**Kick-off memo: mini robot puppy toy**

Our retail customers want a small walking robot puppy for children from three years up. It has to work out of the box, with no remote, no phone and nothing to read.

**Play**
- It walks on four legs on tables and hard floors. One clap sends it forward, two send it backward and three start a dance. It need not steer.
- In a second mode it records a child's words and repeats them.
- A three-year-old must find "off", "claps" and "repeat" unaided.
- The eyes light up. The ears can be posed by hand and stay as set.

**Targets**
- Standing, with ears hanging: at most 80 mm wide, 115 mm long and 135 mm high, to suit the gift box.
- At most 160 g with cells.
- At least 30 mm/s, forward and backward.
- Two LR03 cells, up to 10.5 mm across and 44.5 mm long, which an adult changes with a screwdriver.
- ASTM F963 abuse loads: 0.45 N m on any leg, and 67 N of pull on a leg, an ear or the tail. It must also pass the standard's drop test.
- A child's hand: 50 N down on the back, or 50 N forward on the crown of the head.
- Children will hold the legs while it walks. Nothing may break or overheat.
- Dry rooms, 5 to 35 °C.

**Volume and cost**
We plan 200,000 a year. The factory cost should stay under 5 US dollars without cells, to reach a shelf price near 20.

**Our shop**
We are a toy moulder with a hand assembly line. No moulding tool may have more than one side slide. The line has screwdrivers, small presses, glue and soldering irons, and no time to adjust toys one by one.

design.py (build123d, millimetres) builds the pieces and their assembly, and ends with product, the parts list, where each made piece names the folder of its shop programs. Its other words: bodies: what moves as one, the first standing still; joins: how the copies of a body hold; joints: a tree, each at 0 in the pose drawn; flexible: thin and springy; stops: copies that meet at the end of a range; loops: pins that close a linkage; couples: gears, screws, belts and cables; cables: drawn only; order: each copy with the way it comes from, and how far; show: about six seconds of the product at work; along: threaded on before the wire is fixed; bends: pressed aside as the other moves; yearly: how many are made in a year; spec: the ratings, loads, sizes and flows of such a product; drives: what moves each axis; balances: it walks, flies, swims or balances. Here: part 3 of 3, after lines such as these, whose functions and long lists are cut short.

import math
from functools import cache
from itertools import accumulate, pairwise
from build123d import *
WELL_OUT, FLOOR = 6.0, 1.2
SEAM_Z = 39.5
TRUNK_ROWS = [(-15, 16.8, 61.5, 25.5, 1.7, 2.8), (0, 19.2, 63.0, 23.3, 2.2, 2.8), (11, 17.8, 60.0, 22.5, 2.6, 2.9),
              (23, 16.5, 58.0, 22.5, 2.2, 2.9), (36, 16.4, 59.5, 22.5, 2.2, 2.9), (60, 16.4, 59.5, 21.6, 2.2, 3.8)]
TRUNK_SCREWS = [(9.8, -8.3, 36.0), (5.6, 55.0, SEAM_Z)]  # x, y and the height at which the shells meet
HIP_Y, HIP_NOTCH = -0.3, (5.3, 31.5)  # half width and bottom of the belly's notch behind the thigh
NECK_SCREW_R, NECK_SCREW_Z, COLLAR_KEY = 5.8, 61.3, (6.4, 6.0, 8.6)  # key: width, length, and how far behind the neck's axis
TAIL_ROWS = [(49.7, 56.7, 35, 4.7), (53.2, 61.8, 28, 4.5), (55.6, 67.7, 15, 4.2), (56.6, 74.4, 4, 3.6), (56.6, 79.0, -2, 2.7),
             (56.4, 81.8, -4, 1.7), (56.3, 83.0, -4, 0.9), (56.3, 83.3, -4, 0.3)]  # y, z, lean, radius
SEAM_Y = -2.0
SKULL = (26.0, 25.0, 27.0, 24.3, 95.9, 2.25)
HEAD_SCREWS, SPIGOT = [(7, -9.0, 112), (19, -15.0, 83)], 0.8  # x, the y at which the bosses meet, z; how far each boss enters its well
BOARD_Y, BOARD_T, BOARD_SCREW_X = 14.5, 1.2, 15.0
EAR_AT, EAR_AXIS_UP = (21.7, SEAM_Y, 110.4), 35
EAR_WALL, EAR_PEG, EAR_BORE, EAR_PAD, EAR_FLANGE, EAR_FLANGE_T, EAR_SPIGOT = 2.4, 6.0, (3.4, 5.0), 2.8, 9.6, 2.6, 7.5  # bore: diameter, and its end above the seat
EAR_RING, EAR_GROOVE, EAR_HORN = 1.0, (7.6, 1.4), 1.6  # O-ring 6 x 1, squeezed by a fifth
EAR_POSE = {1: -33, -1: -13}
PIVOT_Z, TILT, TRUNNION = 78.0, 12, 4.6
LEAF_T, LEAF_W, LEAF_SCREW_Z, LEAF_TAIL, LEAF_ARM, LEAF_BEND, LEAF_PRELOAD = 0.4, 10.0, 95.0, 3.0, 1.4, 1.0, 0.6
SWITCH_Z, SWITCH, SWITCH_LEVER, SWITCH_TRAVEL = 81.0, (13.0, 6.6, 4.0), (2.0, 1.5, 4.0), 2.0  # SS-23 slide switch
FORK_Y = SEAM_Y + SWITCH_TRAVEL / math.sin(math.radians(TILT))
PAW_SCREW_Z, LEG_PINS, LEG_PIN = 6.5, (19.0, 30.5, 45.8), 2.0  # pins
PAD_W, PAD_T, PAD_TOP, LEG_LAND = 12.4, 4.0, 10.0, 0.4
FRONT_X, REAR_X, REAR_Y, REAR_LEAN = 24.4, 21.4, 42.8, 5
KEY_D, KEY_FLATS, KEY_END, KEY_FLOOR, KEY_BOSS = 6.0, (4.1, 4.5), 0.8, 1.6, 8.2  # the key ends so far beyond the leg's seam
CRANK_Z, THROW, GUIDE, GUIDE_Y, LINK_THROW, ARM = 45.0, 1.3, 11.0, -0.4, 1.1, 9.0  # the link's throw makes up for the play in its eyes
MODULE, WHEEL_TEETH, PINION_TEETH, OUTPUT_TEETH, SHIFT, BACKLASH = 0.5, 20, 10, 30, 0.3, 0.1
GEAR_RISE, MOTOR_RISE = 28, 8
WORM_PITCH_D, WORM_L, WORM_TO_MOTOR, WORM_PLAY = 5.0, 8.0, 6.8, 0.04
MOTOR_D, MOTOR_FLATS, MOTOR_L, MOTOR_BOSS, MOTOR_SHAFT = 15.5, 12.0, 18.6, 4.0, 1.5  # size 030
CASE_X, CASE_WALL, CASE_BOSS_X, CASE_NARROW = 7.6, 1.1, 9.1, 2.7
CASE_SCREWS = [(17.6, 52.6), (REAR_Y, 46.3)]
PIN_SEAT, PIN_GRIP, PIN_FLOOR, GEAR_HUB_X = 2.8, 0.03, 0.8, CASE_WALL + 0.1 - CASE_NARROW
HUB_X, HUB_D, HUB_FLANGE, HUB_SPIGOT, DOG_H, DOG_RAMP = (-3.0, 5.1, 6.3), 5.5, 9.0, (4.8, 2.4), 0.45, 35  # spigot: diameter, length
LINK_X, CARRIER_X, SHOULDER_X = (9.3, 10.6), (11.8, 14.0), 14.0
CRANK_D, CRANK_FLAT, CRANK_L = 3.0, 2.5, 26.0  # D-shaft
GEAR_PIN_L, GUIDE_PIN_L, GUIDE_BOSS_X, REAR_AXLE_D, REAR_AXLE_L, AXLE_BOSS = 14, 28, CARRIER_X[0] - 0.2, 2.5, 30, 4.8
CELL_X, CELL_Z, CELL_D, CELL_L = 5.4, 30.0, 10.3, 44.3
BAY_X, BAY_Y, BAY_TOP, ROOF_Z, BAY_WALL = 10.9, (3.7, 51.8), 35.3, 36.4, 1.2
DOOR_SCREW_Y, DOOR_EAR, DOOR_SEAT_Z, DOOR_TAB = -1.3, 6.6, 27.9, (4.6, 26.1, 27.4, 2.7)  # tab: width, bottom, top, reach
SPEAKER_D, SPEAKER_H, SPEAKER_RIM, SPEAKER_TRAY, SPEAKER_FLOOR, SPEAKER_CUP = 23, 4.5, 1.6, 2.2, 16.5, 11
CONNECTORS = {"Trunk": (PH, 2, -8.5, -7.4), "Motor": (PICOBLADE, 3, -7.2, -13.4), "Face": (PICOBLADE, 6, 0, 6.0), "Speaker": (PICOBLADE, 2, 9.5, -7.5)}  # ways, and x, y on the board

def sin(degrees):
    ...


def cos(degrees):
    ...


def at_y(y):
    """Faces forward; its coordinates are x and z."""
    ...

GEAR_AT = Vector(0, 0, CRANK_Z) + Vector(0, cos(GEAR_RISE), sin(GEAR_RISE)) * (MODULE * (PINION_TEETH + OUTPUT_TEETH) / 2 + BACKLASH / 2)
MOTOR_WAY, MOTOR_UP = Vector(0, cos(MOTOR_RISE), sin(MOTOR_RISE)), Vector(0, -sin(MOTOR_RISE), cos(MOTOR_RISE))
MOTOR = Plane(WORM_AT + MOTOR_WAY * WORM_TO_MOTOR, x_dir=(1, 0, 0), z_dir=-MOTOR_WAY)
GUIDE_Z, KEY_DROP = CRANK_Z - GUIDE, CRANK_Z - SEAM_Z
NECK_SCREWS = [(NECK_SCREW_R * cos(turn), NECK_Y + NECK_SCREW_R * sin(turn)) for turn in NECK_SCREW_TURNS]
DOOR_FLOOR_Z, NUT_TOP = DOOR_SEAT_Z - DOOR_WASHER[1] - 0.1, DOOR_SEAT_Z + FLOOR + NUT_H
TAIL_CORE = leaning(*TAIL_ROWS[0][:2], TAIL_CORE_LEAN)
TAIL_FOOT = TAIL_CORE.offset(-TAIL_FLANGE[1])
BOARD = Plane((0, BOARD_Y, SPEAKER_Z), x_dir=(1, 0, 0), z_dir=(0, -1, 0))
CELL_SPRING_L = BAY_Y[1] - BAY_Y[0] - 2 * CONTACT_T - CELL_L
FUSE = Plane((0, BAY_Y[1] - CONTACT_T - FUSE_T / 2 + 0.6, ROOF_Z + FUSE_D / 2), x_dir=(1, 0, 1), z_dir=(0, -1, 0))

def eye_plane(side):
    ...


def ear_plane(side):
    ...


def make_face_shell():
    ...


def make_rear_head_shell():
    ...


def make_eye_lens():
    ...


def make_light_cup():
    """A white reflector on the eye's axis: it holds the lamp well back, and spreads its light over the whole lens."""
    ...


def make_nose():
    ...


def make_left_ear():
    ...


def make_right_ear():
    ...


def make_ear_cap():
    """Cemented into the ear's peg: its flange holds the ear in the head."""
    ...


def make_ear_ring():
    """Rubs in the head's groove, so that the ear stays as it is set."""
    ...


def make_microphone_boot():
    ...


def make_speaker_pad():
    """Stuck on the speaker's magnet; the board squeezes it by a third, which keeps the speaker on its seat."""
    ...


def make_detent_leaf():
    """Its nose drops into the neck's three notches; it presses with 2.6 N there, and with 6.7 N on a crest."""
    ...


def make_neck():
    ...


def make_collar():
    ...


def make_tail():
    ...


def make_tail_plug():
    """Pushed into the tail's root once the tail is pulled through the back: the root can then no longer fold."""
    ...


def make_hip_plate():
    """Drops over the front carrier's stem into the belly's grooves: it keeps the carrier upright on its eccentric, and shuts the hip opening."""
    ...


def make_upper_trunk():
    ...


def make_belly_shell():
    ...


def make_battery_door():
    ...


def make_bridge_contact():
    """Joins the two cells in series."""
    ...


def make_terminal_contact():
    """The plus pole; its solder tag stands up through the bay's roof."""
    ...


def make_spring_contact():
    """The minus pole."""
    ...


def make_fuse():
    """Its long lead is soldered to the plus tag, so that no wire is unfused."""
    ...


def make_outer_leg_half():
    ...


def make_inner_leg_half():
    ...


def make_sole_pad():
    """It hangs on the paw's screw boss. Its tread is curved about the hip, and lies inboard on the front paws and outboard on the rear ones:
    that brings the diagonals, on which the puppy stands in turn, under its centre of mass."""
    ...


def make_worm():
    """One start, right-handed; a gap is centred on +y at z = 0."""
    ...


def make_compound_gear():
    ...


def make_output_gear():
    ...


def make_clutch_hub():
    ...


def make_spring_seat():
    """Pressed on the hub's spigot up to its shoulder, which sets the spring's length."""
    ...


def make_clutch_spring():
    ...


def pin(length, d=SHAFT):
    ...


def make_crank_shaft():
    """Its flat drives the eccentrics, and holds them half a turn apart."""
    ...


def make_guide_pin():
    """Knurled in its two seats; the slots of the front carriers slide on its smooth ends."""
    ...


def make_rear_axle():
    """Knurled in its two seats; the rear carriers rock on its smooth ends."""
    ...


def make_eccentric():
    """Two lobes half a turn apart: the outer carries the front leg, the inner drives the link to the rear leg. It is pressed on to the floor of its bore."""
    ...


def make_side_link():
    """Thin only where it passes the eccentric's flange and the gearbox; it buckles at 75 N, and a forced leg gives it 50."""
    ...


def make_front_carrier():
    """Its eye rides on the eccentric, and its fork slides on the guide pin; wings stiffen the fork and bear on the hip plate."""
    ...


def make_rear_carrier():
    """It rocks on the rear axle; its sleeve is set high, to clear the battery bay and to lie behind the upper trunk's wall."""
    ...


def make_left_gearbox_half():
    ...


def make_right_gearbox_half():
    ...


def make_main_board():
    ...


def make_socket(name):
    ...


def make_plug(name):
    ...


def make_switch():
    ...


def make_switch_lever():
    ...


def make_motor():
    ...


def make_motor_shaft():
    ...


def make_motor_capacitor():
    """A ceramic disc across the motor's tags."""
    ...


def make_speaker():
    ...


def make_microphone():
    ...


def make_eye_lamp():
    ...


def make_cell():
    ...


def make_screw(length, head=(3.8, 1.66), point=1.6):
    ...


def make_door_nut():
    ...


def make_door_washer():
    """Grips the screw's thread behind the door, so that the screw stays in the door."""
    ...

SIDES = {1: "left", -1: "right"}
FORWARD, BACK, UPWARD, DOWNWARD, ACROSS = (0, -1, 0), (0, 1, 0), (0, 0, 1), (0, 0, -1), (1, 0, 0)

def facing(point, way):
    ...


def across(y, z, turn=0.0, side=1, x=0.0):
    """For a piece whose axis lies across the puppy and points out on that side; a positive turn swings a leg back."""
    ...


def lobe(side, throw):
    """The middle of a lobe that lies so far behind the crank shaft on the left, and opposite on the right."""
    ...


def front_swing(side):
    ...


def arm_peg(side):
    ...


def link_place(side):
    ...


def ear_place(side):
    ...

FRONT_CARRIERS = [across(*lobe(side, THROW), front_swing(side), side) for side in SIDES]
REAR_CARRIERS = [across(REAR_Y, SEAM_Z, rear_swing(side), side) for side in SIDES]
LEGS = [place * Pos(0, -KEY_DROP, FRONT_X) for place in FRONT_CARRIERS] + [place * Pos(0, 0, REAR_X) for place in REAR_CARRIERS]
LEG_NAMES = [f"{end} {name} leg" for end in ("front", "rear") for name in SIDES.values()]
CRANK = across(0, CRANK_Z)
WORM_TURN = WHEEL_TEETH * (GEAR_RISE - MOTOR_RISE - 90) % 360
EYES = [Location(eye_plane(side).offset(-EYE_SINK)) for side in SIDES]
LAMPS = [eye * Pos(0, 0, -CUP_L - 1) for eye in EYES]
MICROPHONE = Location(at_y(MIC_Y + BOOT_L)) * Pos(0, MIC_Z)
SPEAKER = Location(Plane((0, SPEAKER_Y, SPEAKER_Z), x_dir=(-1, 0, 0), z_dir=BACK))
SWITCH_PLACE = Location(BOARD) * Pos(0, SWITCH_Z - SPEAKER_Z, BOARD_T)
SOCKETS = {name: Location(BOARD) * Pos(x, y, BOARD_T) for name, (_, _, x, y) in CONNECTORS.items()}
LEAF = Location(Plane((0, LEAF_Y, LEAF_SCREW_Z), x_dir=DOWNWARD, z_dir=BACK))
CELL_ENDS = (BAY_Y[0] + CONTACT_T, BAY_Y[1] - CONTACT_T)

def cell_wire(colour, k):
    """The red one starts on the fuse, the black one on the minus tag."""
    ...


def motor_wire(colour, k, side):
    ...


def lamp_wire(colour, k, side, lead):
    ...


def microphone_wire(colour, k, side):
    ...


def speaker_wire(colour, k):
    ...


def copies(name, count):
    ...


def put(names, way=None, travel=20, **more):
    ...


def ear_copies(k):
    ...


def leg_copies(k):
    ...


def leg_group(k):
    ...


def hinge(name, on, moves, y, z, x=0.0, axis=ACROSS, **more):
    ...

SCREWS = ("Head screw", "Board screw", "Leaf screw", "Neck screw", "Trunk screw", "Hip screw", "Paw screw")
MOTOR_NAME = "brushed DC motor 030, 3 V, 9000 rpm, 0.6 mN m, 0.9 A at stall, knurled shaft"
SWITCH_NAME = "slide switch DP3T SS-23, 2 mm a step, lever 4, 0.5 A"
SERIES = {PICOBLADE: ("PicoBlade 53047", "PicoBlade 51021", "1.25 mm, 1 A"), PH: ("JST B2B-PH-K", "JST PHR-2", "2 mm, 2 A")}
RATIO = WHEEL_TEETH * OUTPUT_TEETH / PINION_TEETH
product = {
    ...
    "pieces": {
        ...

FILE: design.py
        "Detent leaf": {"folder": "detent_leaf", "material": "phosphor bronze", "finish": "phosphor bronze", "flexible": True},
        "Main board": {"folder": "main_board", "material": "FR4", "finish": "green plastic"},
        "Motor": {"bought": MOTOR_NAME, "material": "steel", "finish": "zinc steel", "grams": 11},
        "Motor shaft": {"bought": MOTOR_NAME, "material": "steel", "finish": "steel", "grams": 0.2},
        "Motor capacitor": {"bought": "ceramic disc capacitor 100 nF 50 V", "material": "ceramic", "finish": "#c87828 plastic", "grams": 0.1},
        "Mode switch": {"bought": SWITCH_NAME, "material": "steel", "finish": "zinc steel", "grams": 0.7},
        "Switch lever": {"bought": SWITCH_NAME, "material": "acetal (POM)", "finish": "black plastic", "grams": 0.1},
        "Speaker": {"bought": "small loudspeaker 23 x 4.5, 8 ohm, 0.25 W", "material": "steel", "finish": "zinc steel", "grams": 3.5},
        "Speaker pad": {"bought": "self-adhesive foam pad 9 x 2.4", "material": "foam", "finish": "black foam", "grams": 0.02},
        "Microphone": {"bought": "omnidirectional electret microphone, 6 mm across, 2.7 high", "material": "aluminium", "finish": "aluminium", "grams": 0.2},
        "Eye lamp": {"bought": "LED 3", "finish": "clear"},  # amber, 2 V
        **{f"{name} {kind}": {"bought": f"{SERIES[series][k]} {kind}, {ways} ways, {SERIES[series][2]}", "material": "PA6", "finish": "#ece6d2 plastic", "grams": 0.1}
           for name, (series, ways, _, _) in CONNECTORS.items() for k, kind in enumerate(("socket", "plug"))},
        "Cell": {"bought": "CELL AAA", "grams": 11.5},
        "Gear pin": {"bought": f"ISO2338 2x{GEAR_PIN_L}"},
        **{name: {"bought": "TAPPING 2x6"} for name in SCREWS},
        "Gearbox screw": {"bought": "TAPPING 2x8"},
        "Door screw": {"bought": "ISO7045 M2x5"},
        "Door washer": {"bought": "captive-screw retainer for M2, nylon, 4 x 0.4", "material": "PA6", "finish": "white plastic", "grams": 0.01},
        "Door nut": {"bought": "ISO4032 M2"},
    },
    "bodies": {
        "trunk": ["Belly shell-1"],
        "head": ["Face shell-1", "Rear head shell-1", "Nose-1", "Microphone-1", "Microphone boot-1", "Speaker-1", "Speaker pad-1", "Main board-1", "Mode switch-1",
                 "Detent leaf-1", "Leaf screw-1", *copies("Head screw", 4), *(f"{name} {kind}-1" for name in CONNECTORS for kind in ("socket", "plug")),
                 *(copy for name in ("Eye lens", "Light cup", "Eye lamp", "Board screw") for copy in copies(name, 2))],
        "switch lever": ["Switch lever-1"],
        **{f"{name} ear": ear_copies(k) for k, name in enumerate(SIDES.values())},
        "crank": ["Crank shaft-1", "Clutch hub-1", "Output gear-1", "Clutch spring-1", "Spring seat-1", *copies("Eccentric", 2)],
        "compound gear": ["Compound gear-1"],
        "rotor": ["Motor shaft-1", "Worm-1"],
        **{f"{name} link": [f"Side link-{k + 1}"] for k, name in enumerate(SIDES.values())},
        **{name: leg_copies(k) for k, name in enumerate(LEG_NAMES)},
    },
    "joins": [
        ["Nose-1", "Face shell-1", "glue"], ["Microphone boot-1", "Face shell-1", "press"], ["Microphone-1", "Microphone boot-1", "press"],
        *([f"Eye lens-{k}", "Face shell-1", "glue"] for k in (1, 2)),
        *([f"Light cup-{k}", "Face shell-1", "glue"] for k in (1, 2)),
        *([f"Eye lamp-{k}", f"Light cup-{k}", "glue"] for k in (1, 2)),
        ["Mode switch-1", "Main board-1", "solder"], ["Speaker pad-1", "Speaker-1", "glue"],
        *([f"{name} socket-1", "Main board-1", "solder"] for name in CONNECTORS),
        *([f"{name} plug-1", f"{name} socket-1", "press"] for name in CONNECTORS),  # a friction lock, which a finger undoes
        *([f"Ear cap-{k + 1}", ear_copies(k)[0], "glue"] for k in range(2)),
        ["Tail-1", "Upper trunk-1", "snap"], ["Tail plug-1", "Tail-1", "press"],
        *([f"{name} contact-1", "Belly shell-1", "snap"] for name in ("Bridge", "Terminal", "Spring")), ["Fuse-1", "Terminal contact-1", "solder"],
        ["Door washer-1", "Door screw-1", "press"],
        *([f"{name}-1", f"{half} gearbox half-1", "press"] for name in ("Gear pin", "Guide pin", "Rear axle") for half in ("Left", "Right")),
        ["Worm-1", "Motor shaft-1", "press"], ["Motor capacitor-1", "Motor-1", "solder"],
        ["Spring seat-1", "Clutch hub-1", "press"], *([name, "Crank shaft-1", "press"] for name in copies("Eccentric", 2)),
        *([f"Inner leg half-{k}", f"Outer leg half-{k}", "glue"] for k in (1, 2, 3, 4)),  # along the seam; a leg is changed with its carrier
    ],
    "joints": [
        hinge("crank", "trunk", "crank", 0, CRANK_Z),
        hinge("compound gear", "trunk", "compound gear", GEAR_AT.Y, GEAR_AT.Z),
        hinge("rotor", "trunk", "rotor", MOTOR.origin.Y, MOTOR.origin.Z, axis=MOTOR.z_dir),
        *(hinge(f"front {name} hip", "crank", f"front {name} leg", *lobe(side, THROW), side * sum(CARRIER_X) / 2) for side, name in SIDES.items()),
        *(hinge(f"{name} link", "crank", f"{name} link", *lobe(side, -LINK_THROW), side * sum(LINK_X) / 2) for side, name in SIDES.items()),
        *(hinge(f"rear {name} hip", "trunk", f"rear {name} leg", REAR_Y, SEAM_Z, side * sum(LINK_X) / 2) for side, name in SIDES.items()),
        hinge("head tilt", "trunk", "head", SEAM_Y, PIVOT_Z, range=[-TILT, TILT], holds_by=["Detent leaf-1", "Neck-1"]),
        {"name": "mode switch", "type": "slide", "on": "head", "moves": "switch lever", "at": [0, FORK_Y, SWITCH_Z], "axis": list(UPWARD)},
        *(hinge(f"{name} ear", "head", f"{name} ear", *EAR_AT[1:], side * EAR_AT[0], ear_plane(side).z_dir * side,
                holds_by=[f"Ear ring-{k + 1}", "Face shell-1"]) for k, (side, name) in enumerate(SIDES.items())),
    ],
    "stops": [{"joint": "head tilt", "at": TILT, "between": ["Face shell-1", "Neck-1"]}, {"joint": "head tilt", "at": -TILT, "between": ["Rear head shell-1", "Neck-1"]}],
    "loops": [
        *({"between": [f"front {name} leg", "trunk"], "type": "slot", "at": [side * sum(CARRIER_X) / 2, GUIDE_Y, GUIDE_Z], "axis": list(ACROSS),
           "along": [0, -sin(front_swing(side)), cos(front_swing(side))]} for side, name in SIDES.items()),
        *({"between": [f"{name} link", f"rear {name} leg"], "at": [side * sum(LINK_X) / 2, *arm_peg(side)], "axis": list(ACROSS)} for side, name in SIDES.items()),
        {"between": ["switch lever", "trunk"], "type": "slot", "at": [0, FORK_Y, SWITCH_Z], "axis": list(ACROSS), "along": list(BACK)},
    ],
    "couples": [{"follows": "compound gear", "drive": "crank", "ratio": -OUTPUT_TEETH / PINION_TEETH, "between": ["Compound gear-1", "Output gear-1"]},
                {"follows": "rotor", "drive": "compound gear", "ratio": WHEEL_TEETH, "between": ["Worm-1", "Compound gear-1"]}],
    "bends": [["Detent leaf-1", "Neck-1"]],
    # 0.6 mN m, 60 to 1, and 0.4 through worm and spur stage give 14 mN m, of which walking takes 6. The greased clutch (4.8 N on 35 degree ramps) slips at 18,
    # half of what stalls the motor. After the play in the links, a turn is a stride of 14 mm: 35 mm/s.
    "drives": [{"joint": "crank", "by": ["Motor-1", "Motor shaft-1"], "rated": 0.014, "peak": 0.018, "speed": 9000 * 6 / RATIO}],
    "balances": True,
    # One rail: 3 V from two LR03 cells in series; 0.35 A walking, and 1.14 A at most (motor starting, speaker and lamps). It runs through the resettable fuse on the plus tag,
    # the trunk plug (2 A) and a pair of MOSFETs (4 A each). One pole of the mode switch works their gates, with 0.3 mA, and its middle position cuts everything; the other pole tells the mode.
    # Motor, 0.9 A at most: a bridge of four MOSFETs (4 A), motor plug (1 A). Eye lamps: two outputs of the voice chip, 10 mA each, face plug.
    "cables": [cell_wire("red", 0), cell_wire("black", 1), motor_wire("blue", 0, -1), motor_wire("yellow", 2, 1),
               lamp_wire("red", 0, -1, -1), lamp_wire("black", 1, -1, 1), microphone_wire("white", 2, -1), microphone_wire("black", 3, 1),
               lamp_wire("black", 4, 1, -1), lamp_wire("red", 5, 1, 1), speaker_wire("green", 0), speaker_wire("green", 1)],
    "order": [
        {"group": "clutch", "steps": [put("Clutch hub-1"), *(put(name, (-1, 0, 0), 25) for name in ("Output gear-1", "Clutch spring-1", "Spring seat-1"))]},
        {"group": "crank", "steps": [put("Crank shaft-1"), put("Eccentric-1", ACROSS)]},
        {"group": "motor", "steps": [put(["Motor-1", "Motor shaft-1"]), put("Worm-1", MOTOR.z_dir), put("Motor capacitor-1", MOTOR_WAY)]},
        *(group for k in range(4) for group in leg_group(k)[::-1]),
        {"group": "gearbox", "steps": [
            put("Left gearbox half-1"), *(put(name, (-1, 0, 0), 30) for name in ("Guide pin-1", "Rear axle-1", "Gear pin-1", "@clutch", "Compound gear-1", "@motor", "Right gearbox half-1")),
            put(copies("Gearbox screw", 2), (-1, 0, 0))]},
        {"group": "back", "steps": [put("Upper trunk-1"), put("Tail-1", -TAIL_CORE.z_dir, 45), put("Tail plug-1", -TAIL_CORE.z_dir),
                                    put("Collar-1", UPWARD), put("Neck-1", UPWARD), put(copies("Neck screw", 3), DOWNWARD, 30)]},
        {"group": "microphone", "steps": [put("Microphone boot-1"), put("Microphone-1", BACK)]},
        *({"group": f"{name} ear", "steps": [put(ear_copies(k)[0]), *(put(copy, -ear_plane(side).z_dir) for copy in ear_copies(k)[1:])]} for k, (side, name) in enumerate(SIDES.items())),
        {"group": "face", "steps": [
            put("Face shell-1"), put("Nose-1", FORWARD),
            *(put(f"{name}-{k + 1}", eye_plane(side).z_dir * way, 12) for k, side in enumerate(SIDES) for name, way in (("Light cup", 1), ("Eye lens", 1), ("Eye lamp", -1))),
            *(put(name, BACK, 30) for name in ("@microphone", "Detent leaf-1", "Leaf screw-1")),
            *(put(f"@{name} ear", BACK, 45, turn={"at": list(ear_plane(side).origin), "axis": list(ear_plane(side).z_dir * side), "angle": -EAR_POSE[side]})
              for side, name in SIDES.items())]},  # each ear goes in hanging straight
        {"group": "board", "steps": [put("Main board-1"), put(["Mode switch-1", "Switch lever-1"], FORWARD), put([f"{name} socket-1" for name in CONNECTORS], FORWARD)]},
        {"group": "nape", "steps": [put("Rear head shell-1"), *(put(name, FORWARD, 30) for name in ("Speaker-1", "Speaker pad-1", "@board", copies("Board screw", 2), "Speaker plug-1"))]},
        {"group": "door", "steps": [put("Battery door-1"), put("Door washer-1", UPWARD)]},
        # Gears, dogs, journals, lobes, forks, pegs and the detent are greased.
        put("Belly shell-1"), put(["Bridge contact-1", "Terminal contact-1", "Spring contact-1"], DOWNWARD), put("Fuse-1", UPWARD),
        put("Door nut-1", UPWARD), put("@gearbox", UPWARD, 30),
        *(step for k, side in enumerate(SIDES) for step in (put(f"@{LEG_NAMES[k + 2]}", (side, 0, 0)), put(f"Side link-{k + 1}", path=[[side * 3, 0, 0], [0, 0, 30]]))),
        put("@crank", ACROSS, 35), put("Eccentric-2", (-1, 0, 0)),  # the press bears on the two eccentrics, which are both still bare
        *(step for k, side in enumerate(SIDES) for step in (put(f"@{LEG_NAMES[k]}", (side, 0, 0)), put(f"Hip plate-{k + 1}", UPWARD))),
        put("@back", UPWARD, 30), put(copies("Trunk screw", 4), DOWNWARD, 45),
        # The puppy now lies on its back in a nest, which carries the rear head shell. The fork takes the switch's lever in plain view, the plugs go in from above, and the face is the lid.
        put("@nape", BACK, 40), put([f"{name} plug-1" for name in ("Trunk", "Motor", "Face")], FORWARD, 30),
        put("@face", FORWARD, 40), put(copies("Head screw", 4), BACK, 45),
        *(put(f"Cell-{k + 1}", path=[[0, 0, -13], [-side * CELL_X, 0, 0], [0, 0, -30]]) for k, side in enumerate(SIDES)),
        put("@door", path=[[0, -1.1, 0], [0, -0.2, -1], [0, 0, -6], [0, -75, 0]], turn={"at": [0, BAY_Y[1] + BAY_WALL, TRUNK_ROWS[-2][3] + 2], "axis": list(ACROSS), "angle": 5}), put("Door screw-1", DOWNWARD, 30),
    ],
    "show": [{"move": {"head tilt": -TILT}, "seconds": 0.6}, {"light": True, "seconds": 0.4},
             {"move": {"crank": -1440}, "seconds": 1.6, "steady": True}, {"move": {"crank": -360}, "seconds": 1.2, "steady": True},
             *({"move": {"crank": turn}, "seconds": 0.4} for turn in (-540, -180, -360)),
             {"move": {"head tilt": TILT, "left ear": -EAR_POSE[1], "right ear": -EAR_POSE[-1]}, "seconds": 0.8}, {"move": {"head tilt": 0}, "seconds": 0.4}],
    "spec": {"size": [70, 102, 120], "grams": 132, "volts": 3,
             # A child's hand on the back and on the crown, and the abuse loads of ASTM F963: 0.45 N m on a leg, 67 N of pull on a leg, an ear and the tail
             "loads": [{"on": "Upper trunk-1", "newtons": 50, "way": list(DOWNWARD), "at": [0, TRUNK_ROWS[3][0], TRUNK_ROWS[3][2]]},
                       {"on": "Face shell-1", "newtons": 50, "way": list(FORWARD), "at": [0, SEAM_Y - 2, SKULL[3] + SKULL[4]]},
                       *({"on": f"Outer leg half-{k}", "newtons": round(450 / SEAM_Z), "way": [-1, 0, 0], "at": [x + 11, y, 3]} for k, x, y in ((1, FRONT_X, -6), (3, REAR_X, 49))),
                       {"on": "Outer leg half-4", "newtons": round(450 / SEAM_Z), "way": list(BACK), "at": [-REAR_X - 1, 35, 4]},
                       {"on": "Outer leg half-2", "newtons": 67, "way": [-1, 0, 0], "at": [-FRONT_X - 7, 0, SEAM_Z]},
                       {"on": "Left ear-1", "newtons": 67, "way": list(ear_plane(1).z_dir), "at": list(ear_plane(1).offset(7.5).origin)},
                       {"on": "Tail-1", "newtons": 67, "way": list(TAIL_CORE.z_dir), "at": [0, *TAIL_ROWS[2][:2]]}]},
}

if __name__ == "__main__":
    screw, long_screw, lens, cup, lamp, cell = make_screw(6), make_screw(8), make_eye_lens(), make_light_cup(), make_eye_lamp(), make_cell()
    outer_half, inner_half, pad, eccentric, link = make_outer_leg_half(), make_inner_leg_half(), make_sole_pad(), make_eccentric(), make_side_link()
    front_carrier, rear_carrier, hip_plate, ear_cap, ear_ring = make_front_carrier(), make_rear_carrier(), make_hip_plate(), make_ear_cap(), make_ear_ring()
    assembly = Compound(children=[
        Location() * make_belly_shell(),  # Belly shell-1
        Location() * make_upper_trunk(),  # Upper trunk-1
        *[facing((x, y, z - FLOOR), DOWNWARD) * screw for across_x, y, z in TRUNK_SCREWS for x in (across_x, -across_x)],  # Trunk screw
        Location() * make_tail(),  # Tail-1
        Location(TAIL_FOOT) * make_tail_plug(),  # Tail plug-1
        Location() * make_collar(),  # Collar-1
        Location() * make_neck(),  # Neck-1
        *[facing((x, y, NECK_SCREW_Z - FLOOR), DOWNWARD) * screw for x, y in NECK_SCREWS],  # Neck screw
        Location() * make_battery_door(),  # Battery door-1
        facing((0, DOOR_SCREW_Y, DOOR_FLOOR_Z - FLOOR), DOWNWARD) * make_screw(5, (4.0, 1.6), 0.25),  # Door screw-1
        Pos(0, DOOR_SCREW_Y, DOOR_FLOOR_Z) * make_door_washer(),  # Door washer-1
        Pos(0, DOOR_SCREW_Y, DOOR_SEAT_Z + FLOOR) * make_door_nut(),  # Door nut-1
        Location(at_y(BAY_Y[0])) * Pos(0, CELL_Z) * Rot(0, 180, 0) * make_bridge_contact(),  # Bridge contact-1
        Location(at_y(BAY_Y[1])) * Pos(CELL_X, CELL_Z) * make_terminal_contact(),  # Terminal contact-1
        Location(at_y(BAY_Y[1])) * Pos(-CELL_X, CELL_Z) * make_spring_contact(),  # Spring contact-1
        Location(FUSE) * make_fuse(),  # Fuse-1
        facing((CELL_X, CELL_ENDS[0] + CELL_SPRING_L, CELL_Z), BACK) * cell,  # Cell-1
        facing((-CELL_X, CELL_ENDS[1] - CELL_SPRING_L, CELL_Z), FORWARD) * cell,  # Cell-2
        Location() * make_left_gearbox_half(),  # Left gearbox half-1
        Location() * make_right_gearbox_half(),  # Right gearbox half-1
        *[facing((-x, y, z), (-1, 0, 0)) * long_screw for x, (y, z) in zip((CASE_NARROW, FLOOR), CASE_SCREWS)],  # Gearbox screw
        Location(MOTOR) * make_motor(),  # Motor-1
        Location(MOTOR) * make_motor_shaft(),  # Motor shaft-1
        Location(MOTOR) * Pos(0, 0, -MOTOR_L - 2.2) * make_motor_capacitor(),  # Motor capacitor-1
        Location(MOTOR) * Pos(0, 0, WORM_TO_MOTOR) * Rot(0, 0, WORM_TURN) * make_worm(),  # Worm-1
        across(GEAR_AT.Y, GEAR_AT.Z, GEAR_RISE + 180) * make_compound_gear(),  # Compound gear-1
        across(GEAR_AT.Y, GEAR_AT.Z, x=CASE_BOSS_X - PIN_FLOOR - GEAR_PIN_L) * pin(GEAR_PIN_L),  # Gear pin-1
        across(GUIDE_Y, GUIDE_Z, x=-GUIDE_PIN_L / 2) * make_guide_pin(),  # Guide pin-1
        across(REAR_Y, SEAM_Z, x=-REAR_AXLE_L / 2) * make_rear_axle(),  # Rear axle-1
        across(0, CRANK_Z, x=-CRANK_L / 2) * make_crank_shaft(),  # Crank shaft-1
        CRANK * make_output_gear(),  # Output gear-1
        CRANK * make_clutch_hub(),  # Clutch hub-1
        CRANK * Pos(0, 0, HUB_X[0]) * make_clutch_spring(),  # Clutch spring-1
        CRANK * make_spring_seat(),  # Spring seat-1
        *[across(0, CRANK_Z, side=side) * eccentric for side in SIDES],  # Eccentric
        *[link_place(side) * link for side in SIDES],  # Side link
        *[place * front_carrier for place in FRONT_CARRIERS],  # Front carrier
        *[across(HIP_Y, 0, side=side) * hip_plate for side in SIDES],  # Hip plate
        *[place * rear_carrier for place in REAR_CARRIERS],  # Rear carrier
        *[place * outer_half for place in LEGS],  # Outer leg half
        *[place * inner_half for place in LEGS],  # Inner leg half
        *[place * Rot(0, 180 * (k < 2), 0) * pad for k, place in enumerate(LEGS)],  # Sole pad
        *[place * Pos(0, 0, KEY_END + KEY_FLOOR) * screw for place in LEGS],  # Hip screw
        *[place * Pos(0, PAW_SCREW_Z - SEAM_Z, -PAD_T / 2 - FLOOR) * Rot(180, 0, 0) * screw for place in LEGS],  # Paw screw
        Location() * make_face_shell(),  # Face shell-1
        Location() * make_rear_head_shell(),  # Rear head shell-1
        *[facing((side * x, y + FLOOR, z), BACK) * screw for x, y, z in HEAD_SCREWS for side in SIDES],  # Head screw
        Location() * make_nose(),  # Nose-1
        ear_place(1) * make_left_ear(),  # Left ear-1
        ear_place(-1) * make_right_ear(),  # Right ear-1
        *[Location(ear_plane(side).offset(-EAR_PAD - 0.1)) * ear_cap for side in SIDES],  # Ear cap
        *[Location(ear_plane(side).offset(EAR_GROOVE[1] / 2 - EAR_PAD)) * ear_ring for side in SIDES],  # Ear ring
        *[place * lens for place in EYES],  # Eye lens
        *[place * cup for place in EYES],  # Light cup
        *[place * lamp for place in LAMPS],  # Eye lamp
        MICROPHONE * make_microphone_boot(),  # Microphone boot-1
        MICROPHONE * make_microphone(),  # Microphone-1
        LEAF * make_detent_leaf(),  # Detent leaf-1
        LEAF * Pos(0, 0, LEAF_T) * screw,  # Leaf screw-1
        SPEAKER * make_speaker(),  # Speaker-1
        SPEAKER * Pos(0, 0, -SPEAKER_H) * make_speaker_pad(),  # Speaker pad-1
        Location(BOARD) * make_main_board(),  # Main board-1
        *[Location(BOARD) * Pos(side * BOARD_SCREW_X, 0, BOARD_T) * screw for side in SIDES],  # Board screw
        SWITCH_PLACE * make_switch(),  # Mode switch-1
        SWITCH_PLACE * make_switch_lever(),  # Switch lever-1
        SOCKETS["Trunk"] * make_socket("Trunk"),  # Trunk socket-1
        SOCKETS["Trunk"] * make_plug("Trunk"),  # Trunk plug-1
        SOCKETS["Motor"] * make_socket("Motor"),  # Motor socket-1
        SOCKETS["Motor"] * make_plug("Motor"),  # Motor plug-1
        SOCKETS["Face"] * make_socket("Face"),  # Face socket-1
        SOCKETS["Face"] * make_plug("Face"),  # Face plug-1
        SOCKETS["Speaker"] * make_socket("Speaker"),  # Speaker socket-1
        SOCKETS["Speaker"] * make_plug("Speaker"),  # Speaker plug-1
    ])
